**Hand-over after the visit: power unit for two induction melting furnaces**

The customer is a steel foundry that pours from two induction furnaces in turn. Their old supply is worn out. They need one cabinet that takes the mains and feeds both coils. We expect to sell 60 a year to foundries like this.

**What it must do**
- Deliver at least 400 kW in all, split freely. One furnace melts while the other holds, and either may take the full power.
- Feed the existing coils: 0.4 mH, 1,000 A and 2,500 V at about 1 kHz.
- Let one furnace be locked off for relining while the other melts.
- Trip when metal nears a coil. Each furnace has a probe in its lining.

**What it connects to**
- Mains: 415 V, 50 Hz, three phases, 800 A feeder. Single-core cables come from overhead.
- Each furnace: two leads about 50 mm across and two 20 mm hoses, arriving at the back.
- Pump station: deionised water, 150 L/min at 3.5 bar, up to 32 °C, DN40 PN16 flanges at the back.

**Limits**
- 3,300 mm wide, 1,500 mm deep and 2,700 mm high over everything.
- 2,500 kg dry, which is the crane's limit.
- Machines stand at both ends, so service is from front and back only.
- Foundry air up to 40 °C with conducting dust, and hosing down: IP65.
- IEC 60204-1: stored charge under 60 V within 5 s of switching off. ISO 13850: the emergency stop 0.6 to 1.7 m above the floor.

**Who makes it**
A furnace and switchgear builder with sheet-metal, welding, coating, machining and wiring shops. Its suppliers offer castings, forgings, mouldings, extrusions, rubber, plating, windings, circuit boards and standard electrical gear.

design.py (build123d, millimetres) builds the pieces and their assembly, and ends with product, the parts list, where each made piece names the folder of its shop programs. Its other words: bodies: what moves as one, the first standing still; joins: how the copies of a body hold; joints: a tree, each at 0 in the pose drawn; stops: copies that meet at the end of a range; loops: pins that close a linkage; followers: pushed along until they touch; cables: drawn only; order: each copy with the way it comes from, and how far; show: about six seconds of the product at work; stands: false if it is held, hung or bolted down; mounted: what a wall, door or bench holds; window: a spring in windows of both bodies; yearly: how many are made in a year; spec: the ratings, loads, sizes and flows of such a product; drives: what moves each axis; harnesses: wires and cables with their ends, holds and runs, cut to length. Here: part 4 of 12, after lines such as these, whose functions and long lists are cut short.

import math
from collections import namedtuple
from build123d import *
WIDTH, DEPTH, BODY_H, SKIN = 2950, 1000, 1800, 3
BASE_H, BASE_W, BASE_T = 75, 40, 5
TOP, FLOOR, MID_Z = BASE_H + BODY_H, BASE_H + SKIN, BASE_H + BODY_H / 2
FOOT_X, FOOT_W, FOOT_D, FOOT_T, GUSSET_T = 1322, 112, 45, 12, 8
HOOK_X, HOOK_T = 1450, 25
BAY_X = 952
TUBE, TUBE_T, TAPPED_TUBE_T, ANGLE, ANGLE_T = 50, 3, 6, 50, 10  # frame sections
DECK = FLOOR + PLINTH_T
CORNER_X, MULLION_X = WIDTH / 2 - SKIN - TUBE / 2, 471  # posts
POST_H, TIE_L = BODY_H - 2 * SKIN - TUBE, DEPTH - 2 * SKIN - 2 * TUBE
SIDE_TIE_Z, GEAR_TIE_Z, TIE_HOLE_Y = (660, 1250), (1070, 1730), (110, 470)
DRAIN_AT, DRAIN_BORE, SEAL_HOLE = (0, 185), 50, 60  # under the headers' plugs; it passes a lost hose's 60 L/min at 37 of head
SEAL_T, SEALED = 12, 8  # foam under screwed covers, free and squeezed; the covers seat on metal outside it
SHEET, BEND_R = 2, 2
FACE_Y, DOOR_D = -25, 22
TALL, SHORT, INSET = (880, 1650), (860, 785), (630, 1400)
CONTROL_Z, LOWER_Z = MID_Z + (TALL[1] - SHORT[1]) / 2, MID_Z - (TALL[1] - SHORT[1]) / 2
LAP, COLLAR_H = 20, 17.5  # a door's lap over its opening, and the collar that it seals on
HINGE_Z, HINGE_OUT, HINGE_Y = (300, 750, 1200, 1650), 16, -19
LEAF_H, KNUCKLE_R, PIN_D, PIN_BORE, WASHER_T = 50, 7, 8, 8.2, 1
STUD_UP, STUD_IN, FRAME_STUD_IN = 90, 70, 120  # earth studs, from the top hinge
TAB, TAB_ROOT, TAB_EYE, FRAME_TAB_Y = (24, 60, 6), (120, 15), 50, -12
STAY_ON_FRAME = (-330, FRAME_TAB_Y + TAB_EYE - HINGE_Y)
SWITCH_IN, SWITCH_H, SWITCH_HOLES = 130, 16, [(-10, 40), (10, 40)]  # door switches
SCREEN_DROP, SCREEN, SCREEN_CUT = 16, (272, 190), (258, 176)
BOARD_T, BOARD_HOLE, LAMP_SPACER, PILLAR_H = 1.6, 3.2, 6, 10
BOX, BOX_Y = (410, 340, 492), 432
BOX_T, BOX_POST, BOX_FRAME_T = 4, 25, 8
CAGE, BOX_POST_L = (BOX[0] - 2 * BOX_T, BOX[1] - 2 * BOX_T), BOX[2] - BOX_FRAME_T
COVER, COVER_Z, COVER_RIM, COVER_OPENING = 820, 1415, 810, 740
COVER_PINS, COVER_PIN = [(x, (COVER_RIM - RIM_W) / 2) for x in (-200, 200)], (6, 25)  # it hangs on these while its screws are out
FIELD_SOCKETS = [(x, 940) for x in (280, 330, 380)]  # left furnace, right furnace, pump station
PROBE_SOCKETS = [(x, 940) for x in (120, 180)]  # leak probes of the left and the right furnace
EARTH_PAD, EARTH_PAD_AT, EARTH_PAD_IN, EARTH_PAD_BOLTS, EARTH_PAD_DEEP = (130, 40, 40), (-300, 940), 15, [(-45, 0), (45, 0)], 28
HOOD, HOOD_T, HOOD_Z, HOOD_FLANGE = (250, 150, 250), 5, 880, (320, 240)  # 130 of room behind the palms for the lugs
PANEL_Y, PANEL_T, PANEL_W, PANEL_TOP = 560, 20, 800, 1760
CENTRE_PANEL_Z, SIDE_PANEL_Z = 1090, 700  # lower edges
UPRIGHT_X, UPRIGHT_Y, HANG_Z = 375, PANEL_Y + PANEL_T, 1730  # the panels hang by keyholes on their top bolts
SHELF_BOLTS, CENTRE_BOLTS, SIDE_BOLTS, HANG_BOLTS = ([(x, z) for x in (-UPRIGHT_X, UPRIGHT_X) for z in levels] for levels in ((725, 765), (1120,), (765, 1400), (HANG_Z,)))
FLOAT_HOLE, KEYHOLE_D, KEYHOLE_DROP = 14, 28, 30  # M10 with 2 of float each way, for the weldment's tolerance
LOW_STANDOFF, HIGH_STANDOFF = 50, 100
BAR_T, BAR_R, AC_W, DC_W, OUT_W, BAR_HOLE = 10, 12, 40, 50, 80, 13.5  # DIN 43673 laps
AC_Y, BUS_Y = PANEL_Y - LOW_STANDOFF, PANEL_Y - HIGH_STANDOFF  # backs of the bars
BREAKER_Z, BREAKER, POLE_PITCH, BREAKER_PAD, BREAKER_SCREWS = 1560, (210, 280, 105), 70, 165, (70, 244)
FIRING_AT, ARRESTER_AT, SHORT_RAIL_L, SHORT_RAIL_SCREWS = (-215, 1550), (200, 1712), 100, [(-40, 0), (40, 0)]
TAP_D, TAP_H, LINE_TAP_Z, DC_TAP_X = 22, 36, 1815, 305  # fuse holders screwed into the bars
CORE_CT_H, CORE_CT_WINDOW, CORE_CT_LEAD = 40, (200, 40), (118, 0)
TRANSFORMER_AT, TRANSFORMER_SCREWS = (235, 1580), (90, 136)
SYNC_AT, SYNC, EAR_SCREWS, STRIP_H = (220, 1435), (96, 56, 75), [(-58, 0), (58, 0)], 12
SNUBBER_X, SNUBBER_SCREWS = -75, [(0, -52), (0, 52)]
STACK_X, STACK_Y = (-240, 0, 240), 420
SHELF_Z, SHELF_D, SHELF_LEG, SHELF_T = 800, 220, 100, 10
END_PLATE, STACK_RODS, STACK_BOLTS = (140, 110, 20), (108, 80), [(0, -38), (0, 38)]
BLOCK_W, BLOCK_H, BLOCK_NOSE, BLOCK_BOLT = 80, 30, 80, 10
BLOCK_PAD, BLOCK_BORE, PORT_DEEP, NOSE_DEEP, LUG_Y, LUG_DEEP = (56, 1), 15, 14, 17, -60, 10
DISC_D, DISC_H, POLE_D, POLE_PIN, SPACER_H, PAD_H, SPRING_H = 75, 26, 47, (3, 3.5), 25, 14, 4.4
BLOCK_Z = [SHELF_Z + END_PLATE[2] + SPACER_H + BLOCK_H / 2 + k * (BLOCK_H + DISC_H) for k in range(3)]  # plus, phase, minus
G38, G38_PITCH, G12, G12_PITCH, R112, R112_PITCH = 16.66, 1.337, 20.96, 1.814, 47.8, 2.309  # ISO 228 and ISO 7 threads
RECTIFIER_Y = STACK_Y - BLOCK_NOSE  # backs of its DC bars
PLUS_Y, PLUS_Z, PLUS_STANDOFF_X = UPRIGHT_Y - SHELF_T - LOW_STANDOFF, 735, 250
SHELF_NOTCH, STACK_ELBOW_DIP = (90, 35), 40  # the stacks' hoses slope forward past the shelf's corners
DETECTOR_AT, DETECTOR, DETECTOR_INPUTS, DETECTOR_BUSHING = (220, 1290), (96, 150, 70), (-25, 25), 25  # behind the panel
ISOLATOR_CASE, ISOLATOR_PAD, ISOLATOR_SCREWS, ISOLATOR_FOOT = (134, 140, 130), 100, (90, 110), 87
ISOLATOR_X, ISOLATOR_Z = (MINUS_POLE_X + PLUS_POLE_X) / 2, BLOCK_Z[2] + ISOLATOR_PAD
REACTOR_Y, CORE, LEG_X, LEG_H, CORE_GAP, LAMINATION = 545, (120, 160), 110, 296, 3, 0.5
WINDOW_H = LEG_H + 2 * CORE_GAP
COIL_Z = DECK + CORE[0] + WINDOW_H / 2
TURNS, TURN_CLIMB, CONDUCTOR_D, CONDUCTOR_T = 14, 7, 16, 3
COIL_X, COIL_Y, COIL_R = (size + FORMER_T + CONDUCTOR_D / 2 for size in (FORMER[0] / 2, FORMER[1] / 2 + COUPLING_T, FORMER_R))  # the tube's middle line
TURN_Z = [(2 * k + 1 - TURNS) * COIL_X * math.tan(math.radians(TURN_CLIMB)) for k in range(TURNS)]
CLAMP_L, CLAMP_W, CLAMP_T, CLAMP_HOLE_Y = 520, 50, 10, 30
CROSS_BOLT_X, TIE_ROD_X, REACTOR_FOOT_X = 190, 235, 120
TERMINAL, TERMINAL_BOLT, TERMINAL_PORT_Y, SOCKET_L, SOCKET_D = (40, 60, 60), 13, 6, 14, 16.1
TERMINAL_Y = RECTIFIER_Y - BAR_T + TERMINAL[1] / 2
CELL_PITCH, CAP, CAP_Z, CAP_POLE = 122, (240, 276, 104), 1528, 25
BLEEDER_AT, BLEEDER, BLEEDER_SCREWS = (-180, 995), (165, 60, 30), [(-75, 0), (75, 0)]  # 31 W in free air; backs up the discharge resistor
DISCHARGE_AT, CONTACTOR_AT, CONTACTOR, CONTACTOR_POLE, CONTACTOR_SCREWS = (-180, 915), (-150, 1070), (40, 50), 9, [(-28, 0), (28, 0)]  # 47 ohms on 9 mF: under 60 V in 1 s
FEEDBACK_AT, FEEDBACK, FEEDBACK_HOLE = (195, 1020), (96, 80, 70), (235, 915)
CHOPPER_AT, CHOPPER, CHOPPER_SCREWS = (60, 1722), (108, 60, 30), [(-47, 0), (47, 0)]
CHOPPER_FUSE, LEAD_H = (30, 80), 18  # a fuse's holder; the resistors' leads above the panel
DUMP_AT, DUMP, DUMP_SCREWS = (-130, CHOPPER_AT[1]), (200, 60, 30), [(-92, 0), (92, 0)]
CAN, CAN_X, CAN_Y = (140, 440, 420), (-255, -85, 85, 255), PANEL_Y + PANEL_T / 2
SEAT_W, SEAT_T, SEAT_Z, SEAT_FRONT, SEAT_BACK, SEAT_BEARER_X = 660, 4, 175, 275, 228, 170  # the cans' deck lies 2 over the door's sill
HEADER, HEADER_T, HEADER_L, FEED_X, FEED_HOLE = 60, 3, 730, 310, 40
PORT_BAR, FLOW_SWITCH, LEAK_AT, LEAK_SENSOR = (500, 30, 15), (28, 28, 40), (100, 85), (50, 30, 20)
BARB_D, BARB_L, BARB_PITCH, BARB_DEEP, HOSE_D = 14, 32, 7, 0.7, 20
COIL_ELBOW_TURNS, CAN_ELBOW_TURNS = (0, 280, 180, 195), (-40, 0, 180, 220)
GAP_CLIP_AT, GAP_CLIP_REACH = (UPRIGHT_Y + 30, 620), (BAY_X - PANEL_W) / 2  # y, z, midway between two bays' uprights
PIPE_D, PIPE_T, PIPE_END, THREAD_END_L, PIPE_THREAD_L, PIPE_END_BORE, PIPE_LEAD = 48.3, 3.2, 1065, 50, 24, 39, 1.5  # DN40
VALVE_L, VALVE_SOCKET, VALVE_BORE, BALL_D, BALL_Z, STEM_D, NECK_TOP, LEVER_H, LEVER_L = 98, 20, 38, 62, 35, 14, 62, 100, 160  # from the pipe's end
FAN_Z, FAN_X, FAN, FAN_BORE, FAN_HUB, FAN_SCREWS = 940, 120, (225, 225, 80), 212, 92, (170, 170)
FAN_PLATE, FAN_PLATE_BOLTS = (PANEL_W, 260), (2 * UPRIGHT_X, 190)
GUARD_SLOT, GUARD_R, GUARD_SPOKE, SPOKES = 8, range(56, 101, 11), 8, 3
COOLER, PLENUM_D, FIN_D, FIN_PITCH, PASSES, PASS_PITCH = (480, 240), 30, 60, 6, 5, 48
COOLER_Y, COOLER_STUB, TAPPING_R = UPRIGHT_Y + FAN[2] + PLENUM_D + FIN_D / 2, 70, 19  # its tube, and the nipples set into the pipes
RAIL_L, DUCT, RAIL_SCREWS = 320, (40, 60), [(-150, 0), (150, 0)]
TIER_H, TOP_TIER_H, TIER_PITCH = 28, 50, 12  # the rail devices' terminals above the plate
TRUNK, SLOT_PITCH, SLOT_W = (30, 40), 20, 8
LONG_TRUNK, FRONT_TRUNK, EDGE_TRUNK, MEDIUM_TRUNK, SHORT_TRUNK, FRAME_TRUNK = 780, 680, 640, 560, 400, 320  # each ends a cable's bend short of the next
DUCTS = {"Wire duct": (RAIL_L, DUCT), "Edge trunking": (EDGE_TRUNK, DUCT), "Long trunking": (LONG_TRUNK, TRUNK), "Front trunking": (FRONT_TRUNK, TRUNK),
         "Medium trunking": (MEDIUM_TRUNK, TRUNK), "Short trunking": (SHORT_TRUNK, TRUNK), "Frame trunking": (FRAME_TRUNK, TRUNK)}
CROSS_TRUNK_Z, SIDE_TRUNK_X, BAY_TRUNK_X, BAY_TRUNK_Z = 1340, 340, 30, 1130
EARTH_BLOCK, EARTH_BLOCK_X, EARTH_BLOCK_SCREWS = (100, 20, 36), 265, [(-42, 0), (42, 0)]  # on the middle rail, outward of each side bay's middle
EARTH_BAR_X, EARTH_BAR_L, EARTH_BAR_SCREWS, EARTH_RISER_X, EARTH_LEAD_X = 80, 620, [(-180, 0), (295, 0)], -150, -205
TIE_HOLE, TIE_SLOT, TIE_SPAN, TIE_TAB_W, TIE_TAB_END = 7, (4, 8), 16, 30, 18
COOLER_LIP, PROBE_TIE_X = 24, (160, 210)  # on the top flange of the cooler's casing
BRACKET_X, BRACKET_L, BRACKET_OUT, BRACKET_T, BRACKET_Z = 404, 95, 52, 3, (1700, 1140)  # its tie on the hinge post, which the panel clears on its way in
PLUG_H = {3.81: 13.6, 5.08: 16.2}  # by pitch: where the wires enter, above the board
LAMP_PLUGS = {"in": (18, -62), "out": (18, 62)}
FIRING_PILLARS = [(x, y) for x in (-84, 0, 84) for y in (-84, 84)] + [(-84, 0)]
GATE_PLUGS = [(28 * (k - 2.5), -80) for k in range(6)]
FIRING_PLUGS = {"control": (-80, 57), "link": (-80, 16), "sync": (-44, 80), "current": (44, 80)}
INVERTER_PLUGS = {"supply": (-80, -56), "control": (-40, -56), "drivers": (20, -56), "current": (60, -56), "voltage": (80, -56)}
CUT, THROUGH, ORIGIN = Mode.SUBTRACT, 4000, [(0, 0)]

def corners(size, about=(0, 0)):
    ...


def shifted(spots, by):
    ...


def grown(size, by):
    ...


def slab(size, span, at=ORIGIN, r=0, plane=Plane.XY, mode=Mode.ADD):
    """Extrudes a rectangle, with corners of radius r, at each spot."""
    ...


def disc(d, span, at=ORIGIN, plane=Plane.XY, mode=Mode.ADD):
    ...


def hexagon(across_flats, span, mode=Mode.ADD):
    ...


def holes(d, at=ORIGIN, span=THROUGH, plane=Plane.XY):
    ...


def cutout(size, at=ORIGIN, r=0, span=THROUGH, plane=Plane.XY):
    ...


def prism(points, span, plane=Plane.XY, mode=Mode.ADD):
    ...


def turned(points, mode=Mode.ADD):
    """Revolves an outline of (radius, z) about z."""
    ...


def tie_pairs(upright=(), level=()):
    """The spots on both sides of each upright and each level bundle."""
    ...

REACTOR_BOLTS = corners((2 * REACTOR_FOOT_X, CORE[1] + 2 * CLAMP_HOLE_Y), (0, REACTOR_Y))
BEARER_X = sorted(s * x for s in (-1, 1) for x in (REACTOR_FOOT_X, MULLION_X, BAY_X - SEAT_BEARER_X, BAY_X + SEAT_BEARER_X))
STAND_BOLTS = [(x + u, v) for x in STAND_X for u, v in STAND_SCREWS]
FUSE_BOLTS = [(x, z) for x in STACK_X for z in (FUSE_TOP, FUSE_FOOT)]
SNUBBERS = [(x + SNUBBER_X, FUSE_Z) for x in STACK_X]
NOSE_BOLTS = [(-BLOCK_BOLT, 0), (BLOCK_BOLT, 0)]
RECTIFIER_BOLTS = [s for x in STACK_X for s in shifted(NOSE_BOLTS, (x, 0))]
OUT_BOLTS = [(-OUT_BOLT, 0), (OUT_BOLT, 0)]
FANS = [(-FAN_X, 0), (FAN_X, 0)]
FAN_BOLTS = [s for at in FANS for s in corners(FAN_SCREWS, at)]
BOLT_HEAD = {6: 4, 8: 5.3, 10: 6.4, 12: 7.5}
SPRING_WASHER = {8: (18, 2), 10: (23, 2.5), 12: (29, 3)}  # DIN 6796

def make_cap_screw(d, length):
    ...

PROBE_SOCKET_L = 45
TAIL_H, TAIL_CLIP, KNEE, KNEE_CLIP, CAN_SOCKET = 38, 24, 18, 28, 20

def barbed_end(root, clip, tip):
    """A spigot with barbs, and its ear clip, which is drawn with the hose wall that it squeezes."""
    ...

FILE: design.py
def make_flow_switch():
    with BuildPart() as piece:
        disc(G38, (-10, 0))
        slab(FLOW_SWITCH, (0, FLOW_SWITCH[2]), r=3)
        barbed_end(FLOW_SWITCH[2], FLOW_SWITCH[2] + TAIL_CLIP, FLOW_SWITCH[2] + TAIL_H)
        holes(10)
    return piece.part


def make_leak_sensor():
    with BuildPart() as piece:
        slab(LEAK_SENSOR, (0, LEAK_SENSOR[2]), r=4)
        cutout((16, LEAK_SENSOR[1]), span=(0, 1))  # its electrodes stand 1 over the floor
    return piece.part


def make_valve_body():  # its taper thread is drawn parallel
    """Rp1 1/2 socket and R1 1/2 spigot, ISO 7. Origin on the socket's floor; the stem points along y."""
    spigot = VALVE_L - PIPE_THREAD_L
    with BuildPart() as piece:
        hexagon(55, (-VALVE_SOCKET, spigot))
        turned([(0, 2), (27, 2), (38, 14, 8), (38, 54, 8), (27, 66), (0, 66)])
        disc(R112, (spigot, VALVE_L))
        disc(30, (-NECK_TOP, 0), [(0, BALL_Z)], Plane.XZ)
        holes(R112, span=(-VALVE_SOCKET, 0))
        holes(VALVE_BORE)
        holes(STEM_D + 0.1, [(0, BALL_Z)], (-NECK_TOP, 0), Plane.XZ)
        with Locations((0, 0, BALL_Z)):
            Sphere(BALL_D / 2 + 0.1, mode=CUT)
    return piece.part


def make_valve_ball():
    """With its stem and cranked lever, which lies along the pipe when the valve is open."""
    root, t = NECK_TOP + 0.1, 4
    crank = [(root, BALL_Z - 14), (root, BALL_Z + 18), (LEVER_H, BALL_Z + 45), (LEVER_H, BALL_Z + LEVER_L)]
    with BuildPart() as piece:
        with Locations((0, 0, BALL_Z)):
            Sphere(BALL_D / 2)
        disc(STEM_D, (-root - 3 * t, 0), [(0, BALL_Z)], Plane.XZ)
        holes(VALVE_BORE)
        prism(crank + [(y + t, z - back) for (y, z), back in zip(crank, (0, t / 2, t / 2, 0))][::-1], 24, Plane.YZ)
    return piece.part


def make_water_flange():
    """EN 1092-1 type 13, DN40 PN16. Origin on the raised face."""
    with BuildPart() as piece:
        turned([(R112 / 2, 0), (44, 0), (44, -3), (75, -3), (75, -18), (35, -18), (35, -32), (R112 / 2, -32)])
        with PolarLocations(55, 4, 45):
            Hole(9)
    return piece.part


# ======== Bought: air cooler, with its origin on the face where the air leaves

STATOR_H, FAN_BOX = 20, (30, 12, 30)


def make_fan_case():
    waist, depth = FAN_BORE / 2 + 3, FAN[2]
    with BuildPart() as piece:
        turned([(0, 0), (130, 0), (130, 5), (waist, 5), (waist, depth - 5), (130, depth - 5), (130, depth), (0, depth)])
        slab(FAN, (0, depth), mode=Mode.INTERSECT)
        disc(12, (0, depth), corners(FAN_SCREWS))
        slab(FAN_BOX, (0, FAN_BOX[2]), [(0, (FAN[1] - FAN_BOX[1]) / 2)])  # terminals
        holes(FAN_BORE)
        with BuildSketch():
            with PolarLocations(waist / 2, SPOKES, 90):
                Rectangle(waist - 2, GUARD_SPOKE)
        extrude(amount=8)
        disc(FAN_HUB, (0, STATOR_H))
        disc(12, (STATOR_H, depth - 10))
        disc(16, (depth - 12, depth - 10))
        holes(4.5, corners(FAN_SCREWS))
    return piece.part


def make_fan_rotor():  # flat blades
    span = (STATOR_H + 0.2, FAN[2] - 5)
    with BuildPart() as piece:
        with PolarLocations(FAN_BORE / 3, 7), Locations(Pos(0, 0, sum(span) / 2) * Rot(-45, 0, 0)):
            Box(FAN_BORE / 3, 64, 2)
        disc(FAN_BORE - 6, span, mode=Mode.INTERSECT)
        turned([(0, span[0]), (FAN_HUB / 2, span[0]), (FAN_HUB / 2, span[1], 4), (0, span[1])])
        holes(12.1)
        holes(17, span=(FAN[2] - 12.2, FAN[2]))
    return piece.part


PASS_Y = [(k - (PASSES - 1) / 2) * PASS_PITCH for k in range(PASSES)]
COOLER_PORTS = [(FEED_X, PASS_Y[0] - COOLER_STUB), (-FEED_X, PASS_Y[-1] - COOLER_STUB)]  # inlet below, outlet on top

def make_cooler_coil():  # every third fin is drawn
    middle, turn = PLENUM_D + FIN_D / 2, COOLER[0] / 2 + PASS_PITCH / 2 + 6
    bends = [((-1) ** k * turn, y) for k in range(1, PASSES) for y in PASS_Y[k - 1:k + 1]]
    with BuildLine(Plane.XY.offset(middle)) as run:
        FilletPolyline(COOLER_PORTS[0], (FEED_X, PASS_Y[0]), *bends, (-FEED_X, PASS_Y[-1]), COOLER_PORTS[1], radius=PASS_PITCH / 2 - 1)
    with BuildPart() as piece:
        slab(COOLER, (0, PLENUM_D + FIN_D))
        cutout(grown(COOLER, -SHEET), span=(SHEET, PLENUM_D + FIN_D))
        slab((0.5, COOLER[1]), (PLENUM_D, PLENUM_D + FIN_D), [(x, 0) for x in range(FIN_PITCH - COOLER[0] // 2, COOLER[0] // 2, FIN_PITCH)])
        slab((COOLER[0], SHEET), (PLENUM_D + FIN_D, PLENUM_D + FIN_D + COOLER_LIP), [(0, (COOLER[1] - SHEET) / 2)])
        cutout(TIE_SLOT, tie_pairs([(-x, PLENUM_D + FIN_D + COOLER_LIP / 2) for x in (*PROBE_TIE_X, EARTH_LEAD_X)]), 1, plane=Plane.XZ)
        holes(FAN_BORE, FANS, (0, SHEET))
        disc(9, (0, 9), FAN_BOLTS)
        holes(4, FAN_BOLTS, (0, 9))
        for x, y in COOLER_PORTS:
            disc(HOSE_D + 2, (-y - 20, -y - 12), [(x, middle)], Plane.XZ)  # ear clips
        for d, mode in ((BARB_D, Mode.ADD), (BARB_D - 2, CUT)):
            with BuildSketch(Plane(run.wire() @ 0, z_dir=run.wire() % 0)):
                Circle(d / 2)
            sweep(path=run.wire(), mode=mode)
    return piece.part


# ======== Bought: control gear, each with its origin on the mounting plate under the rail's middle line

RAIL_H = 7.5


def make_din_rail(length=RAIL_L, screws=RAIL_SCREWS):
    """EN 60715, 35 x 7.5."""
    half = [(13.5, 0), (13.5, RAIL_H - 1), (17.5, RAIL_H - 1), (17.5, RAIL_H), (12.5, RAIL_H), (12.5, 1)]
    with BuildPart() as piece:
        prism(half + [(-y, z) for y, z in half[::-1]], length, Plane.YZ)
        holes(4.5, screws)
    return piece.part


def make_trunking(piece_name):
    """Along x, with its lid on. Fingers are broken out where a cable or a loom passes its wall."""
    length, (width, height) = DUCTS[piece_name]
    slots, middle = int(length / 2 / SLOT_PITCH - 0.5), height / 2 + 1
    with BuildPart() as piece:
        slab((length, width), (0, height))
        cutout(grown((width, height), -1.5), [(0, height / 2)], plane=Plane.YZ)
        cutout((SLOT_W, height - 10), [(SLOT_PITCH * k, middle) for k in range(-slots, slots + 1)], plane=Plane.XZ)
        for side, span in ((-1, (0, width)), (1, (-width, 0))):
            fingers = [(x, middle) for wall, x in sorted(BROKEN_FINGERS[piece_name]) if wall == side]
            if fingers:
                cutout((SLOT_PITCH, height - 10), fingers, span=span, plane=Plane.XZ)
    return piece.part


def make_earth_block():
    with BuildPart() as piece:
        slab(EARTH_BLOCK, (0, BAR_T), r=2)
        slab((EARTH_BLOCK[0] - 32, EARTH_BLOCK[1]), (BAR_T, EARTH_BLOCK[2]))
        with Locations(*[(x, y, BAR_T) for x, y in EARTH_BLOCK_SCREWS]):
            add(make_cap_screw(6, 16))  # captive
    return piece.part


def make_rail_device(width, height, depth, *rows):
    """A housing with a clip foot, a raised front, and a screwdriver's well over each column of terminals."""
    with BuildPart() as piece:
        slab((width, height), (3, depth - 14))
        slab((width, height - 32), (depth - 14, depth))
        cutout((width, 35), span=(RAIL_H - 1, RAIL_H))
        cutout((width, 34), span=(0, RAIL_H))
        for side, ways in zip((1, -1), map(columns, rows)):
            if ways:
                cutout((3.5, 5), [(width / ways * (k + 0.5) - width / 2, side * (height / 2 - 13)) for k in range(ways)], span=(depth - 19, depth))
    return piece.part


def columns(pins):
    return len(pins.split("/")[0].split())


def numbered(first, last, form="{}"):
    return " ".join(form.format(k) for k in range(first, last + 1))


SIGNAL_TIERS = "/".join(numbered(k + 1, k + 36) for k in (0, 36, 72))
RAIL_DEVICES = {  # width, height, depth, terminals above and below: "/" begins the next tier and "." is a spare
    "Control breaker": (36, 85, 76, "1 3", "2 4"),
    "Surge arrester": (54, 90, 74, "L3 L2 L1 PE", ""),
    "Leakage relay": (45, 85, 76, ". . k l S . .", "A1 A2 11 14 21 24"),
    "Voltage transducer": (22, 90, 90, "HP HM", "P M OUT COM/. S . ."),
    "Power supply": (60, 125, 100, "L N PE", "M2 M P"),
    "Fuse module": (54, 90, 76, "", "/".join(f"{first} {numbered(1, 8, '{}' + mark)}" for first, mark in zip("M.P.", "mnab"))),
    "Controller": (130, 100, 82, f"P M {numbered(1, 12, 'I{}')} . ./{numbered(13, 24, 'I{}')} . A1 B1 S1", f". . . . 1L {numbered(1, 8, 'Q{}')} . . ./A2 B2 S2 . 2L {numbered(9, 16, 'Q{}')} . . ."),
    "Input module": (45, 100, 82, "M . . . . . . .", f"{numbered(1, 8, 'I{}')}/{numbered(9, 16, 'I{}')}"),
    "Analogue module": (45, 100, 82, "P M . . . . . ./M1 U1 R1 S1 M2 U2 R2 S2", ". . . . . . . ./P3 I6 M3 I3 P4 I5 M4 I4"),
    "Safety relay": (45, 100, 100, "A1 A2 S11 S21 13 23 33 41", "S12 S22 S33 S34 14 24 34 42"),
    "Breaker relay": (16, 80, 72, "12 14/11 .", "A1 A2"),
    "Terminal strip": (124, 50, 48, numbered(1, 20), numbered(1, 20)),
    "Signal strip": (180, 96, 60, SIGNAL_TIERS, SIGNAL_TIERS),
    "Gate supply": (53, 90, 58, "P M . . VP VM", ""),
    "Air thermostat": (18, 90, 64, "", "1 2"),
}


# ======== Terminals of the bought units and plugs of the boards, each in its piece's own frame

EAST, WEST, NORTH, SOUTH, OUTWARD, INWARD = (1, 0, 0), (-1, 0, 0), (0, 1, 0), (0, -1, 0), (0, 0, 1), (0, 0, -1)
Block = namedtuple("Block", "by face pins pitch exit name nets")
SOCKETS = {"Micro-Fit 2x3": (10.1, 7.1, 6), "Superseal 2": (14.4, 13.4, 12), "M12 4": None}  # the pocket for the plug


def terminals(by, at, out, pins, pitch=5, tier=TIER_PITCH, exit=None, name="", nets=None):
    """A block of terminals. at: the middle of its first tier; out: the way its mouths, tabs or studs face; exit: the way an angled plug or a lug points."""
    face = Plane(at, (-out[1], out[0], 0) if out[2] == 0 else EAST, out)
    order = math.copysign(1, sum(face.x_dir))
    spots = [(pin, (order * pitch * (k - (columns(pins) - 1) / 2), tier * n)) for n, row in enumerate(pins.split("/")) for k, pin in enumerate(row.split())]
    return Block(by, face, spots, pitch, exit, name, nets)


def clamps(*where, **more):
    return terminals("ferrule", *where, **more)


def rail_clamps(width, height, depth, *rows):
    top = max(min(depth - 26, TOP_TIER_H), TIER_H + TIER_PITCH * (rows[1].count("/") > 1))
    return [clamps((0, out[1] * height / 2, top - TIER_PITCH * pins.count("/")), out, pins, width / columns(pins)) for out, pins in zip((NORTH, SOUTH), rows) if pins]


def board_plug(name, at, nets, exit=None, pitch=3.81, far_side=False):
    """A pluggable terminal block. With an exit, it is of the kind whose wires enter parallel to the board."""
    high, out = (-PLUG_H[pitch], INWARD) if far_side else (BOARD_T + PLUG_H[pitch], OUTWARD)
    return terminals("board", (*at, high), out, numbered(1, len(nets.split())), 0, exit=exit, name=name, nets=nets.split())


LOOP_THROUGH = "P M A B P2 M2 A2 B2"  # 24 V and RS-485, in and on
RESISTOR_LEADS = [terminals("lead", (BLEEDER[0] / 2 - 15, 0, LEAD_H), EAST, "1 2", 36)]
SENSOR_PLUG = [terminals("M12 4", (0, 0, 82), OUTWARD, "1 2 3 4", 0, exit=EAST)]  # IEC 61076-2-101, A-coded
TERMINALS = {
    **{piece: rail_clamps(*sizes) for piece, sizes in RAIL_DEVICES.items()},
    "Breaker": [clamps((BREAKER[0] / 2 + 8, -85, 20), EAST, "ON OFF N"), clamps((BREAKER[0] / 2 + 8, -118, 20), EAST, "D1 D2 21 22/13 14 33 34"),
                terminals("spade 6.3", (-26, -BREAKER[1] / 2, 94), SOUTH, "T1 T2 T3", POLE_PITCH)],
    "Fused tap": [terminals("spade 6.3", (0, -TAP_D / 2, TAP_H - 9), SOUTH, "1")],
    "Tap bolt": [terminals("ring M4", (0, 0, SPRING_WASHER[10][1] + BOLT_HEAD[10] + 3), OUTWARD, "1", exit=NORTH)],  # it lifts the lead clear of the bar
    "Core-balance transformer": [terminals("lead", (*CORE_CT_LEAD, 0), INWARD, "k l S", 1.2)],
    "Control transformer": [clamps((0, 55, 112), NORTH, "1 2 PE", 10), clamps((0, -55, 112), SOUTH, "L N", 10)],
    "Sync transformer": [clamps((0, 5 - SYNC[1] / 2, SYNC[2] + STRIP_H / 2), SOUTH, "L1 L2 L3", 10), clamps((0, SYNC[1] / 2 - 5, SYNC[2] + STRIP_H / 2), NORTH, "n a b c")],
    "Feedback transformer": [clamps((0, 5 - FEEDBACK[1] / 2, FEEDBACK[2] + STRIP_H / 2), SOUTH, "A B", 40), clamps((0, FEEDBACK[1] / 2 + 8, TIER_H), NORTH, "a n S")],
    "Line transformer": [clamps((AC_W / 2 + 26, -12, -2), EAST, "S1 S2")],
    "Output transformer": [clamps((OUT_W / 2 + 26, -12, 0), EAST, "S1 S2 S")],
    "Thyristor": [terminals("spade 2.8", (0, -DISC_D / 2, DISC_H / 2), SOUTH, "G K", 7)],
    "Snubber": [clamps((0, -44, TIER_H), SOUTH, "K AC A", 10)],
    "Bleed resistor": RESISTOR_LEADS,
    "Discharge resistor": RESISTOR_LEADS,
    "Dump resistor": [terminals("lead", (DUMP[0] / 2 - 15, 0, LEAD_H), EAST, "1 2", 36), terminals("spade 4.8", (60, DUMP[1] / 2, LEAD_H), NORTH, "T1 T2", 9)],
    "Discharge contactor": [terminals("ring M5", (0, 0, CONTACTOR[1] + 4), OUTWARD, "1 2", 2 * CONTACTOR_POLE, exit=SOUTH), clamps((0, CONTACTOR[0] / 2 + 6, 12), NORTH, "A1 A2 13 14")],
    "Chopper module": [clamps((0, -12, CHOPPER[2]), OUTWARD, "R RP P M", 19), clamps((0, CHOPPER[1] / 2, LEAD_H), NORTH, "11 12 23 24")],
    "Chopper fuse": [clamps((0, 0, CHOPPER_FUSE[1]), OUTWARD, "1", 10)],
    "Ground-leak detector": [clamps((0, DETECTOR[1] / 2 - 5, DETECTOR[2] + STRIP_H / 2), NORTH, "A1 A2 11 12 23 24"), clamps((0, -DETECTOR[1] / 2, 6), SOUTH, "PE", 8),
                             *[clamps((x, -DETECTOR[1] / 2 - DETECTOR_BUSHING, DETECTOR[2] / 2), SOUTH, pin, 10) for pin, x in zip("RL", DETECTOR_INPUTS)]],
    "Isolator case": [clamps((out[0] * ISOLATOR_CASE[0] / 2, BAY_TRUNK_Z - 10 - ISOLATOR_Z, HIGH_STANDOFF), out, pins) for out, pins in ((WEST, "13 14"), (EAST, "23 24"))],
    "Link capacitor": [terminals("ring M6", (0, CAP[1] / 2 + 3, 80), NORTH, "PE", exit=INWARD)],
    "Gate driver": [terminals("Micro-Fit 2x3", (x, -12, 6.5), SOUTH, numbered(1, 6), 0, name=name) for name, x in (("X1", -17), ("X2", 17))],
    "Earth block": [clamps((0, -EARTH_BLOCK[1] / 2, TIER_H), SOUTH, numbered(1, 6), 11)],
    "Fan case": [clamps((0, FAN[1] / 2 + 6, 6), NORTH, "L N PE")],
    "Field socket": [terminals("solder", (0, 2.5, -21), INWARD, "1 2 3 4/5 6 7 8/9 10 11 12", 2.5, 2.5)],
    "Probe socket": [terminals("solder", (0, 0, -PROBE_SOCKET_L), INWARD, "1")],
    "Door switch": [terminals("lead", (0, 62, -SWITCH_H / 2), NORTH, "11 12 21 22", 1.2)],
    "Leak sensor": [terminals("lead", (0, 0, LEAK_SENSOR[2]), OUTWARD, "P M Q", 1.2)],
    "Flow switch": [terminals("Superseal 2", (0, -FLOW_SWITCH[1] / 2 - 12, 22), SOUTH, "1 2", 6)],
    "Pressure sensor": SENSOR_PLUG,
    "Flow sensor": SENSOR_PLUG,
    "Contact block": [clamps((0, 0, -46), INWARD, "13 14 21 22", 6.5)],
    "Stop contacts": [clamps((0, 0, -46), INWARD, "11 12 21 22", 6.5)],
    "Rotary contacts": [clamps((-24, 0, -54), WEST, "1 3 2 4", 10)],
    "Pilot bezel": [terminals("spade 2.8", (0, 0, -35), INWARD, "X1 X2", 7)],
    "Potentiometer": [terminals("solder", (0, 0, -SHEET - 25), INWARD, "1 2 3 S")],
    "Meter case": [clamps((0, 32, -61), SOUTH, LOOP_THROUGH)],
    "Display case": [clamps((0, 5, -76), SOUTH, LOOP_THROUGH)],
    "Monitor case": [clamps((-10, 0, -81), WEST, LOOP_THROUGH)],
    "Screen case": [clamps((0, 0.3 - SCREEN_CUT[1] / 2, -31), SOUTH, LOOP_THROUGH)],
    "Firing board": [
        board_plug("J1", FIRING_PLUGS["control"], "+24V_IN GND BUS_A BUS_B PULSE_IN", WEST),
        board_plug("J3", FIRING_PLUGS["sync"], "MID L1_IN L2_IN L3_IN", NORTH),
        board_plug("J4", FIRING_PLUGS["current"], "CT1 CT0 CT2 CT0 CT3 CT0", NORTH, 5.08),
        board_plug("J5", FIRING_PLUGS["link"], "+24V GND VOLTS_IN GND", WEST),
        *[board_plug(f"J{k + 5}", at, f"GATE{k}_G GATE{k}_K", SOUTH, 5.08) for k, at in enumerate(GATE_PLUGS, 1)]],
    "Inverter board": [
        board_plug("J1", INVERTER_PLUGS["supply"], "+15V_IN GND", SOUTH, 5.08),
        board_plug("J3", INVERTER_PLUGS["control"], "BUS_A BUS_B GND ENABLE ENABLE_0V OK_COM OK_NO", SOUTH),
        board_plug("J4", INVERTER_PLUGS["drivers"], "+15V GND LEG_A_LINE LEG_B_LINE FAULT_IN HEAT_IN", SOUTH),
        board_plug("J5", INVERTER_PLUGS["current"], "AMPS_IN MID", SOUTH, 5.08),
        board_plug("J6", INVERTER_PLUGS["voltage"], "VOLTS_IN MID", SOUTH)],
    "Lamp board": [board_plug(name, at, "+24V_IN GND BUS_A BUS_B", exit, far_side=True) for name, at, exit in zip(("J1", "J2"), LAMP_PLUGS.values(), (SOUTH, None))],
}


def with_terminals(unit, blocks):
    """A bought unit with its clamps, tabs, studs, solder cups and sockets."""
    with BuildPart() as piece:
        add(unit)
        for by, face, pins, pitch, *_ in blocks:
            (kind, *size), spots = by.split(), [spot for _, spot in pins]
            if kind == "ferrule":
                (across, up), mouth = (max(values) for values in zip(*spots)), min(0.7 * pitch, 7)
                slab((2 * across + min(pitch, 16), up + TIER_PITCH), (-10, 0), [(0, up / 2)], plane=face)
                cutout((mouth, mouth), spots, span=(-8, 0), plane=face)
            elif kind == "spade":
                slab((float(*size), 0.8), (-3, 7), spots, plane=face)  # IEC 61210
            elif kind == "solder":
                disc(1.5, (-4, 0), spots, face)
            elif kind == "ring":
                d = int(size[0][1:])
                for across, span in ((d + 4, (-3, 0)), (d, (0, d + 3)), (d + 3, (1.5, d + 1))):  # seat, stud and nut
                    disc(across, span, spots, face)
            elif SOCKETS.get(by):
                slab(grown(SOCKETS[by], 0.9), (-SOCKETS[by][2], 0), plane=face)
                cutout(SOCKETS[by], span=(-SOCKETS[by][2], 0), plane=face)
                if pitch:
                    slab((1.5, 0.8), (-SOCKETS[by][2] - 1, -1), spots, plane=face)
    return piece.part


# ======== Assembly: where each copy stands, what holds it, and the order in which it goes in

FRONT, BACK, LEFT, RIGHT, UP, DOWN = (0, -1, 0), (0, 1, 0), (-1, 0, 0), (1, 0, 0), (0, 0, 1), (0, 0, -1)
FACING = {UP: Rot(0, 0, 0), DOWN: Rot(180, 0, 0), **{way: Rot(0, 0, 90 * k) * Rot(90, 0, 0) for k, way in enumerate((FRONT, RIGHT, BACK, LEFT))}}
OVER, HALF_TURN, QUARTER_TURN = Rot(0, 180, 0), Rot(0, 0, 180), Rot(0, 0, 90)
PLACES, BODIES, STAGES, RAIL_SEATS = {}, {"cabinet": []}, {}, {}
ORDER, JOINS, JOINTS, STOPS, LOOPS, FOLLOWERS, DRIVES = [], [], [], [], [], [], []


def facing(way, x, y, z):
    return Pos(x, y, z) * FACING[way]


def front(x, z, y=FACE_Y):
    return facing(FRONT, x, y, z)


def on(place, spots=ORIGIN, z=0):
    return [place * Pos(x, y, z) for x, y in spots]


def under(place, spots=ORIGIN, z=0):
    return [at * OVER for at in on(place, spots, z)]


def point(place, x=0, y=0, z=0):
    return [round(v, 3) for v in (place * Pos(x, y, z)).position]


def heading(place, way=UP):
    return tuple(round(v, 6) + 0 for v in (place * Pos(*way)).position - place.position)


def copies(piece, places):
    known = PLACES.setdefault(piece, [])
    known += places
    return [f"{piece}-{k + 1}" for k in range(len(known) - len(places), len(known))]


def put(steps, piece, places, way=None, travel=60, **route):
    """Adds copies of a piece and their steps. Unless told otherwise, each comes in along its own z."""
    places = places if isinstance(places, list) else [places]
    names = copies(piece, places)
    ways = [way or heading(place) for place in places]
    for one in dict.fromkeys(ways):
        step = {"put": [name for name, its in zip(names, ways) if its == one]}
        steps.append({**step, **(route or {"from": one, "travel": travel})} if steps else step)
    return names


def put_inside(piece, places, travel=40, aside=(), way=None, doors_shut=False):
    """Small parts that a hand carries in through the nearest door opening, or through a rear one."""
    names = copies(piece, places)
    for name, place in zip(names, places):
        path = [[travel * v for v in way or heading(place)], *aside]
        here = [sum(axis) for axis in zip(point(place), *path)]
        bay = BAY_X * round(here[0] / BAY_X)
        if doors_shut:
            stations = [(1, 130), (2, COVER_Z), (0, bay + (470 if bay > 0 else -440)), (1, 880), (0, bay), (1, DEPTH + 100)]
        elif here[1] > PANEL_Y:
            stations = [(1, 880), (2, COVER_Z), (1, DEPTH + 100)]
        else:
            stations = [(1, 72), (2, LOWER_Z if here[2] < MID_Z else CONTROL_Z), (0, min(max(here[0], bay - 340), bay + 340)), (1, -100)]
        for k, to in stations:
            if abs(to - here[k]) > 0.01:
                path.append([round(to - here[k], 3) if axis == k else 0 for axis in range(3)])
                here[k] = to
        if name != names[0] and ORDER[-1]["path"] == path:
            ORDER[-1]["put"].append(name)
        else:
            ORDER.append({"put": [name], "path": path})
    return names


def put_unit(steps, pieces, place, way=None, travel=100):
    names = [copies(piece, [place])[0] for piece in pieces]
    steps.append({"put": names, "from": way or heading(place), "travel": travel})
    return names


def put_group(steps, name, inner, way=None, travel=300, **route):
    steps += [{"group": name, "steps": inner}, {"put": ["@" + name], **(route or {"from": way, "travel": travel})}]


def stage(name, steps=ORDER):
    """Marks the step after which looms are laid."""
    STAGES[name] = steps[-1]["put"][-1]


def members(steps):
    return [name for step in steps for name in (members(step["steps"]) if "group" in step else step["put"]) if name[0] != "@"]


def join(how, these, those):
    """Shares the first copies evenly among the second."""
    JOINS.extend([name, those[k * len(those) // len(these)], how] for k, name in enumerate(these))
    return these


def moving(name, parent, names, kind, at, axis, reach=None, **more):
    """A body, with the joint of the same name that carries it."""
    taken = {n for body in BODIES.values() for n in body}
    BODIES[name] = [n for n in names if n not in taken]
    JOINTS.append({"name": name, "type": kind, "on": parent, "moves": name, "at": at, "axis": axis, **({"range": reach} if reach else {}), **more})


def plate_lap(place, aside, bolts_aside=()):
    """Bolts two wide bars together against a tapped plate."""
    put_inside("Pressure plate", under(place, z=-2 * BAR_T), 3, aside)
    put_inside("Bus bolt M12x35", on(place, OUT_BOLTS), aside=bolts_aside)


def cooled_bar(bar, bar_at, tube, tube_at, ports, way=UP):
    """A bar with its tube soldered along it, a fillet on either side, and a hose tail on each end."""
    steps = []
    copper = put(steps, bar, bar_at)
    pipe = join("solder", put(steps, tube, tube_at, way), copper)
    join("solder", put(steps, "Solder tail", [tube_at * port for port in ports]), pipe)
    return steps


def hang_panel(name, steps, wall, bolts, travel):
    """The top bolts are started first. The panel goes over their heads, sinks onto them, and hangs while the others go in."""
    put(ORDER, "Bus bolt M10x30", on(wall, HANG_BOLTS))
    put_group(ORDER, name, steps, path=[[0, 0, KEYHOLE_DROP], [0, -40, 0], [0, 0, -KEYHOLE_DROP], [0, -travel, 0]])
    put(ORDER, "Bus bolt M10x30", on(wall, bolts))


# ---- Welded body: MIG, the skins' seams sealed and ground flush, the base's mitres dressed round, the studs by stud gun; powder coated after welding, the base in black
long_channels = put(ORDER, "Base channel", Pos()) + put(ORDER, "Rear channel", Pos(0, DEPTH, 0) * HALF_TURN)
crossing = put(ORDER, "Base end", [Pos(s * WIDTH / 2, DEPTH / 2, 0) * Rot(0, 0, s * 90) for s in (-1, 1)], travel=100)
crossing += put(ORDER, "Base bearer", [Pos(x + BASE_W / 2, DEPTH / 2, 0) * QUARTER_TURN for x in BEARER_X], travel=100)
for name, side in zip(long_channels, PLACES["Base channel"] + PLACES["Rear channel"]):
    join("weld", crossing, [name])
    feet = join("weld", put(ORDER, "Anchor foot", on(side, [(-FOOT_X, 0), (FOOT_X, 0)]), heading(side, FRONT)), [name])
    gussets = put(ORDER, "Foot gusset", on(side, [(x + s * (FOOT_W / 2 - GUSSET_T), 0) for x in (-FOOT_X, FOOT_X) for s in (-1, 1)], FOOT_T), heading(side, FRONT))
    join("weld", join("weld", gussets, feet), [name])
    join("weld", put(ORDER, "Lifting lug", on(side, [(-HOOK_X, 0), (HOOK_X, 0)]), heading(side, FRONT)), [name])
floor = put(ORDER, "Floor plate", Pos(0, DEPTH / 2, BASE_H))
join("weld", long_channels + crossing, floor)
POST_X, POST_Y, RAIL_Z = (-CORNER_X, -MULLION_X, MULLION_X, CORNER_X), (SKIN + TUBE / 2, DEPTH - SKIN - TUBE / 2), FLOOR + POST_H + TUBE / 2
for piece, bolts in (("Reactor plinth", REACTOR_BOLTS), ("Header plinth", STAND_BOLTS)):
    join("weld", put(ORDER, piece, [Pos(x, 0, FLOOR) for x in sorted({x for x, _ in bolts})]), floor)
for x in (-BAY_X, BAY_X):
    seat, top = [], Pos(x, CAN_Y, SEAT_Z)
    deck = put(seat, "Can deck", top)
    keeper = put(seat, "Can keeper", top * front(0, 0, SEAT_BACK), BACK)
    join("weld", keeper + put(seat, "Deck bar", on(top, z=-SEAT_T), DOWN), deck)
    put_group(ORDER, deck[0].lower(), seat, UP, 150)
    join("weld", deck + keeper, floor)
post_feet = [Pos(x, y, FLOOR) * (HALF_TURN if x > 0 else Pos()) for y in POST_Y for x in POST_X]
posts = put(ORDER, "Frame post", post_feet[:1] + post_feet[3:])
posts[1:1] = put(ORDER, "Front mullion", post_feet[1:3])
join("weld", posts, floor)
for k, piece, levels, turn in ((0, "Frame tie", SIDE_TIE_Z, QUARTER_TURN), (3, "Frame tie", SIDE_TIE_Z, QUARTER_TURN), (2, "Gear tie", GEAR_TIE_Z, Pos())):
    ties = put(ORDER, piece, [Pos(POST_X[k], DEPTH / 2, z) * turn for z in levels], RIGHT)
    join("weld", ties + ties, [posts[k], posts[k + 4]])
join("weld", put(ORDER, "Loom bracket", [Pos(x + BRACKET_X, SKIN + TUBE, z) for x, z in zip((-BAY_X, BAY_X), BRACKET_Z)], BACK), posts[1:4:2])
join("weld", posts[1:3], put(ORDER, "Frame transom", Pos(0, POST_Y[0], MID_Z), FRONT))
rails = put(ORDER, "Frame rail", [Pos(0, y, RAIL_Z) for y in POST_Y])
join("weld", posts, rails)
uprights = put(ORDER, "Panel upright", [Pos(bay + x - ANGLE / 2, UPRIGHT_Y, FLOOR) for bay in (-BAY_X, 0, BAY_X) for x in (-UPRIGHT_X, UPRIGHT_X)])
join("weld", floor * len(uprights), uprights)
middle_rail = put(ORDER, "Middle rail", Pos(0, UPRIGHT_Y + TUBE / 2, RAIL_Z - TUBE), travel=150)
join("weld", uprights, middle_rail)
ties = put(ORDER, "Frame tie", [Pos(x, DEPTH / 2, RAIL_Z) * QUARTER_TURN for x in POST_X])
join("weld", ties * 3, rails + middle_rail)
roof_plate = put(ORDER, "Roof plate", Pos(0, DEPTH / 2, TOP))
join("weld", rails, roof_plate)
sides = put(ORDER, "Side skin", [facing(LEFT, -WIDTH / 2, DEPTH / 2, MID_Z), facing(RIGHT, WIDTH / 2, DEPTH / 2, MID_Z)])
rear_skin = put(ORDER, "Rear skin", front(0, MID_Z, DEPTH), BACK)
front_skin = put(ORDER, "Front skin", front(0, MID_Z, 0))
join("weld", (sides + rear_skin + front_skin) * 2, floor + roof_plate)
join("weld", sides * 2, front_skin + rear_skin)
join("weld", posts, front_skin + rear_skin)
for piece, spots in (("Tall collar", [(-BAY_X, MID_Z), (BAY_X, MID_Z)]), ("Short collar", [(0, CONTROL_Z), (0, LOWER_Z)])):
    for turn in (Pos(), HALF_TURN):
        join("weld", put(ORDER, piece, [front(x, z, 0) * turn for x, z in spots]), front_skin)
for piece, spots, z in (("Cover rim", (-BAY_X, 0, BAY_X), COVER_Z), ("Hood rim", (-BAY_X, BAY_X), HOOD_Z)):
    join("weld", put(ORDER, piece, [facing(BACK, x, DEPTH, z) for x in spots]), rear_skin)
join("weld", put(ORDER, "Cover pin", [at for rim in PLACES["Cover rim"] for at in on(rim, COVER_PINS, SEALED)]), [f"Cover rim-{k}" for k in (1, 2, 3)])
earth_pad = facing(BACK, EARTH_PAD_AT[0], DEPTH - EARTH_PAD_IN, EARTH_PAD_AT[1])
join("weld", put(ORDER, "Earth pad", earth_pad), rear_skin)  # with 309L wire
roof = Pos(0, BOX_Y, TOP)
BOX_FACES = {piece: [facing(way, way[0] * BOX[0] / 2, BOX_Y + way[1] * BOX[1] / 2, TOP) for way in ways] for piece, ways in (("Box side", (LEFT, RIGHT)), ("Box front", (FRONT, BACK)))}
LAND_AT, lands = Pos(0, BOX_POST_L / 2, -BOX_T - SEALED), {}
lefts, rights = (put(ORDER, piece, [roof * turn * Pos(s * CAGE[0] / 2, -CAGE[1] / 2, 0) for turn in (Pos(), HALF_TURN)]) for piece, s in (("Box post left", -1), ("Box post right", 1)))
for piece, beside in (("Box side", lefts + rights[::-1]), ("Box front", lefts + rights)):
    lands[piece] = put(ORDER, f"{piece} land", [side * LAND_AT for side in BOX_FACES[piece]])
    join("weld", lands[piece] * 2, beside)
join("weld", (lefts + rights + lands["Box side"] + lands["Box front"]) * 2, roof_plate + put(ORDER, "Box frame", on(roof, z=BOX_POST_L)))

DOORS = {"left door": (-BAY_X, MID_Z, TALL), "right door": (BAY_X, MID_Z, TALL), "control door": (0, CONTROL_Z, SHORT), "lower door": (0, LOWER_Z, SHORT)}


def hinge_line(door):
    """The hinges' x and heights, and the underside of the tabs at the top of the opening."""
    x, z, (w, h) = DOORS[door]
    return x + w / 2 + HINGE_OUT, [level for level in HINGE_Z if abs(level - z) < h / 2], z + h / 2 - LAP - SKIN - TAB[2]


knuckles, EARTH_STUDS, FRAME_STUDS = {}, {}, {}
for door, collar in zip(DOORS, ("Tall collar-1", "Tall collar-2", "Short collar-1", "Short collar-2")):
    axis_x, levels, tab_z = hinge_line(door)
    x, _, size = DOORS[door]
    knuckles[door] = join("weld", put(ORDER, "Frame knuckle", [Pos(axis_x, HINGE_Y, z - WASHER_T / 2 - LEAF_H) for z in levels], FRONT), front_skin)
    join("weld", put(ORDER, "Stay tab", Pos(axis_x + STAY_ON_FRAME[0], FRAME_TAB_Y, tab_z), FRONT, 100), [collar])
    join("weld", put(ORDER, "Switch tab", Pos(x - size[0] / 2 + SWITCH_IN, FRAME_TAB_Y, tab_z), FRONT, 100), [collar])

for door, seat in zip(DOORS, (rails[0], rails[0], posts[2], "Frame transom-1")):
    axis_x, levels, _ = hinge_line(door)
    overhead = facing(DOWN, axis_x - FRAME_STUD_IN, POST_Y[0], (MID_Z if door == "lower door" else RAIL_Z) - TUBE / 2)  # so that the bond stays off the collar's edge
    FRAME_STUDS[door] = facing(LEFT, MULLION_X - TUBE / 2, POST_Y[0], levels[-1] + STUD_UP) if seat == posts[2] else overhead
    join("weld", put(ORDER, "Earth stud", FRAME_STUDS[door]), [seat])

put(ORDER, "Floor drain", on(Pos(), [DRAIN_AT], FLOOR))
join("glue", put_inside("Leak sensor", on(Pos(), [LEAK_AT], FLOOR)), floor)
sockets, probes = ([facing(BACK, x, DEPTH, z) for x, z in spots] for spots in (FIELD_SOCKETS, PROBE_SOCKETS))
put(ORDER, "Field socket", sockets)
put(ORDER, "Probe socket", probes)
put_inside("Lock nut M16", [at * Pos(0, 0, -SKIN) * OVER for at in sockets + probes], 50, [[-100, 0, 0]])
put(ORDER, "Bus bolt M12x25", on(earth_pad, EARTH_PAD_BOLTS, EARTH_PAD[2]))
put_inside("Bus bolt M12x25", under(earth_pad))
for s in (-1, 1):
    put(ORDER, "Pipe clip", facing(LEFT, s * BAY_X / 2 + GAP_CLIP_REACH, *GAP_CLIP_AT), path=[[-20, 0, 0], [0, -300, 0], [-s * 250, 0, 0], [0, -450, 0]])

# ---- Reactor: bolted up, then varnished as one
# Its glued joins are that varnish, which also locks the nuts; the bolts, at 6 kN each, carry the load
reactor, core = [], Pos(0, REACTOR_Y, DECK)
LEGS, YOKE_Z = [(-LEG_X, 0), (LEG_X, 0)], (0, CORE[0] + WINDOW_H)
yokes = put(reactor, "Core yoke", core)
gaps = join("glue", put(reactor, "Gap plate", on(core, LEGS, CORE[0])), yokes)
limbs = join("glue", put(reactor, "Core limb", on(core, LEGS, CORE[0] + CORE_GAP)), gaps)
for k, (x, _) in enumerate(LEGS):
    coil, tube, middle = [], [], Pos(x, REACTOR_Y, COIL_Z)
    splice = middle * Pos(0, -COIL_Y, 0) * Rot(0, TURN_CLIMB - 90, 0)
    winding = put(tube, "Reactor winding", middle)
    coupling = put(tube, "Winding coupling", splice * Pos(0, 0, -SOCKET_L), travel=20)
    winding += put(tube, "Reactor winding", middle * OVER, path=[[16 * v for v in heading(splice)], [0, 0, 60]])
    join("solder", winding, coupling)  # here and at the terminals: silver brazed by torch
    terminals = [Pos(x + s * COIL_X, TERMINAL_Y, COIL_Z + s * TURN_Z[-1]) for s in (-1, 1)]
    join("solder", put(tube, "Winding terminal", terminals, FRONT), winding)
    former = put(coil, "Coil former", middle)
    put_group(coil, f"brazed winding {k + 1}", tube, UP, 350)
    combs = [name for turn, way in ((Pos(), RIGHT), (HALF_TURN, LEFT)) for name in put(coil, "Coil comb", middle * turn * FACING[FRONT], way)]
    join("glue", combs * 3, former + winding)
    put_group(reactor, f"coil {k + 1}", coil, UP, 400)
gaps = join("glue", put(reactor, "Gap plate", on(core, LEGS, YOKE_Z[1] - CORE_GAP)), limbs)
yokes += put(reactor, "Core yoke", on(core, z=YOKE_Z[1]))
join("glue", gaps, yokes[1:])
for turn in (Pos(), HALF_TURN):
    join("glue", put(reactor, "Yoke channel", [core * turn * Pos(0, CORE[1] / 2, z) for z in YOKE_Z], RIGHT, 500), yokes)
crossings = [(x, DECK + z + CORE[0] / 2) for x in (-CROSS_BOLT_X, CROSS_BOLT_X) for z in YOKE_Z]
put(reactor, "Bolt M12x200", on(front(0, 0, REACTOR_Y), crossings, CORE[1] / 2 + CLAMP_T), travel=250)
put(reactor, "Nut M12", under(front(0, 0, REACTOR_Y), crossings, -CORE[1] / 2 - CLAMP_T))
tie_rods = corners((2 * TIE_ROD_X, CORE[1] + 2 * CLAMP_HOLE_Y))
put(reactor, "Bolt M12x450", on(core, tie_rods, YOKE_Z[1] + CORE[0]), travel=500)
put(reactor, "Nut M12", under(core, tie_rods, CORE[0] - CLAMP_T), travel=25)
for piece, at, turn in zip(("Swivel elbow", "Long elbow") * 2, PLACES["Winding terminal"], COIL_ELBOW_TURNS):
    put(reactor, piece, at * Pos(0, TERMINAL_PORT_Y, TERMINAL[2] / 2) * Rot(0, 0, turn))
put_group(ORDER, "reactor", reactor, path=[[0, 0, 120], [0, -750, 0]])
put_inside("Bus bolt M10x20", on(Pos(), REACTOR_BOLTS, DECK + CLAMP_T))

# ---- Air cooler: draws from behind the panels and blows forward over the rectifier
air, fan_wall = [], facing(BACK, 0, UPRIGHT_Y, FAN_Z)
put(air, "Fan plate", under(fan_wall))
for bay, place in zip(("right", "left"), on(fan_wall, FANS)):
    fan = put_unit(air, ("Fan case", "Fan rotor"), place)
    moving(f"{bay} fan", "cabinet", fan[1:], "hinge", point(place, z=FAN[2] / 2), FRONT)
    DRIVES.append({"joint": f"{bay} fan", "by": fan, "rated": 0.1, "peak": 0.15, "speed": 15300})
put(air, "Cooler coil", on(fan_wall, z=FAN[2]))
put(air, "Cap screw M4x90", under(fan_wall, FAN_BOLTS, -SKIN), travel=100)
put_group(ORDER, "air cooler", air, path=[[0, -300, 0], [0, 0, 400], [0, -500, 0]])
put_inside("Bus bolt M10x16", under(fan_wall, corners(FAN_PLATE_BOLTS), -SKIN))

# ---- Incomer
panel, ac = front(0, 0, PANEL_Y), front(0, 0, AC_Y)
incomer = []
put(incomer, "Incomer panel", front(0, CENTRE_PANEL_Z, PANEL_Y))
put(incomer, "Breaker", on(panel, [(0, BREAKER_Z)]))
put(incomer, "Cap screw M6x100", on(panel, corners(BREAKER_SCREWS, (0, BREAKER_Z)), 87), travel=220)
put(incomer, "Control transformer", on(panel, [TRANSFORMER_AT]), travel=220)
put(incomer, "Cap screw M6x16", on(panel, corners(TRANSFORMER_SCREWS, TRANSFORMER_AT), 3))
put(incomer, "Sync transformer", on(panel, [SYNC_AT]), travel=220)
put(incomer, "Cap screw M6x16", on(panel, shifted(EAR_SCREWS, SYNC_AT), 3))
SIDE_TRUNK_Z = CROSS_TRUNK_Z + (TRUNK[0] + SHORT_TRUNK) / 2
trunks = put(incomer, "Long trunking", on(panel, [(0, CROSS_TRUNK_Z)]))
trunks += put(incomer, "Short trunking", [at * QUARTER_TURN for at in on(panel, [(-SIDE_TRUNK_X, SIDE_TRUNK_Z), (SIDE_TRUNK_X, SIDE_TRUNK_Z)])])
join("glue", trunks, incomer[0]["put"])
short_rail = put(incomer, "Short rail", on(panel, [ARRESTER_AT]))
put(incomer, "Pan screw M4x8", on(panel, shifted(SHORT_RAIL_SCREWS, ARRESTER_AT), 1))
join("snap", put(incomer, "Surge arrester", on(panel, [ARRESTER_AT]), travel=120), short_rail)
pillars = put(incomer, "Board pillar", on(panel, shifted(FIRING_PILLARS, FIRING_AT)))
join("snap", pillars, put(incomer, "Firing board", on(panel, [FIRING_AT], PILLAR_H)))
put(incomer, "Low standoff", on(panel, FUSE_BOLTS))
put(incomer, "Snubber", on(panel, SNUBBERS))
put(incomer, "Pan screw M4x12", on(panel, [s for at in SNUBBERS for s in shifted(SNUBBER_SCREWS, at)], 4))
detector = under(panel, [DETECTOR_AT], -PANEL_T)[0]
put(incomer, "Ground-leak detector", detector, travel=120)
put(incomer, "Cap screw M6x16", on(detector, EAR_SCREWS, 3))
hang_panel("incomer", incomer, panel, CENTRE_BOLTS, 650)

# ---- Rectifier: three stacks, each clamped to 20 kN through its disc springs
rectifier, shelf_leg = [], front(0, 0, UPRIGHT_Y - SHELF_T)
put(rectifier, "Rectifier shelf", Pos(0, UPRIGHT_Y, SHELF_Z))
PAD_Z = BLOCK_Z[2] + BLOCK_H / 2 + SPACER_H
HEAD_Z = PAD_Z + PAD_H + 2 * SPRING_H
for k, x in enumerate(STACK_X):
    stack, axis = [], Pos(x, STACK_Y, 0)
    put(stack, "Stack base", on(axis, z=SHELF_Z))
    put(stack, "Stack insulator", on(axis, z=SHELF_Z + END_PLATE[2]))
    for level, z in enumerate(BLOCK_Z):
        if level:
            put(stack, "Thyristor", axis * Pos(0, 0, z - BLOCK_H / 2 - DISC_H) * QUARTER_TURN)
        put(stack, "Water block", axis * Pos(0, 0, z) * (HALF_TURN if level == 1 else Pos()))
        for way in (LEFT, RIGHT):
            port, outer = facing(way, x + way[0] * BLOCK_W / 2, STACK_Y, z), way[0] * x > 0
            put(stack, "Swivel elbow" if outer else "Hose union", port * Rot(0, 0, outer * (way[0] * (STACK_ELBOW_DIP - 90) - 90)))
        if level != 1:
            put(stack, "Pan screw M4x8", facing(LEFT, x - BLOCK_W / 2, STACK_Y + LUG_Y, z))
    put(stack, "Stack insulator", under(axis, z=PAD_Z), UP)
    put(stack, "Thrust piece", on(axis, z=PAD_Z))
    put(stack, "Disc spring", on(axis, z=PAD_Z + PAD_H))
    put(stack, "Disc spring", under(axis, z=HEAD_Z), UP)
    put(stack, "Stack head", on(axis, z=HEAD_Z))
    put(stack, "Tie bolt", on(axis, corners(STACK_RODS), HEAD_Z + END_PLATE[2]), travel=300)
    put(stack, "Phase bar", on(ac, [(x, BLOCK_Z[1])]), BACK)
    put(stack, "Bus bolt M8x25", under(ac, shifted(NOSE_BOLTS, (x, BLOCK_Z[1]))))
    stage(f"stack {k + 1}", stack)
    put_group(rectifier, f"stack {k + 1}", stack, UP, 400)
    put(rectifier, "Bolt M10x20", under(axis, STACK_BOLTS, SHELF_Z - SHELF_T))
for piece, z in (("Cathode bar", BLOCK_Z[0]), ("Minus bar", BLOCK_Z[2])):
    put(rectifier, piece, front(0, z, RECTIFIER_Y))
    put(rectifier, "Bus bolt M8x25", on(front(0, z, RECTIFIER_Y), RECTIFIER_BOLTS, BAR_T))
plus_seats = [(-PLUS_STANDOFF_X, PLUS_Z), (PLUS_STANDOFF_X, PLUS_Z)]
put(rectifier, "Shelf standoff", on(shelf_leg, plus_seats))
put_group(ORDER, "rectifier", rectifier, path=[[0, -230, 0], [0, 0, 380], [0, -400, 0]])
put(ORDER, "Bus bolt M10x20", on(shelf_leg, SHELF_BOLTS))
put(ORDER, "Plus bar", [front(0, PLUS_Z, PLUS_Y) * turn for turn in (HALF_TURN, Pos())], travel=600)
put(ORDER, "Bus bolt M10x25", on(shelf_leg, plus_seats, LOW_STANDOFF + BAR_T))
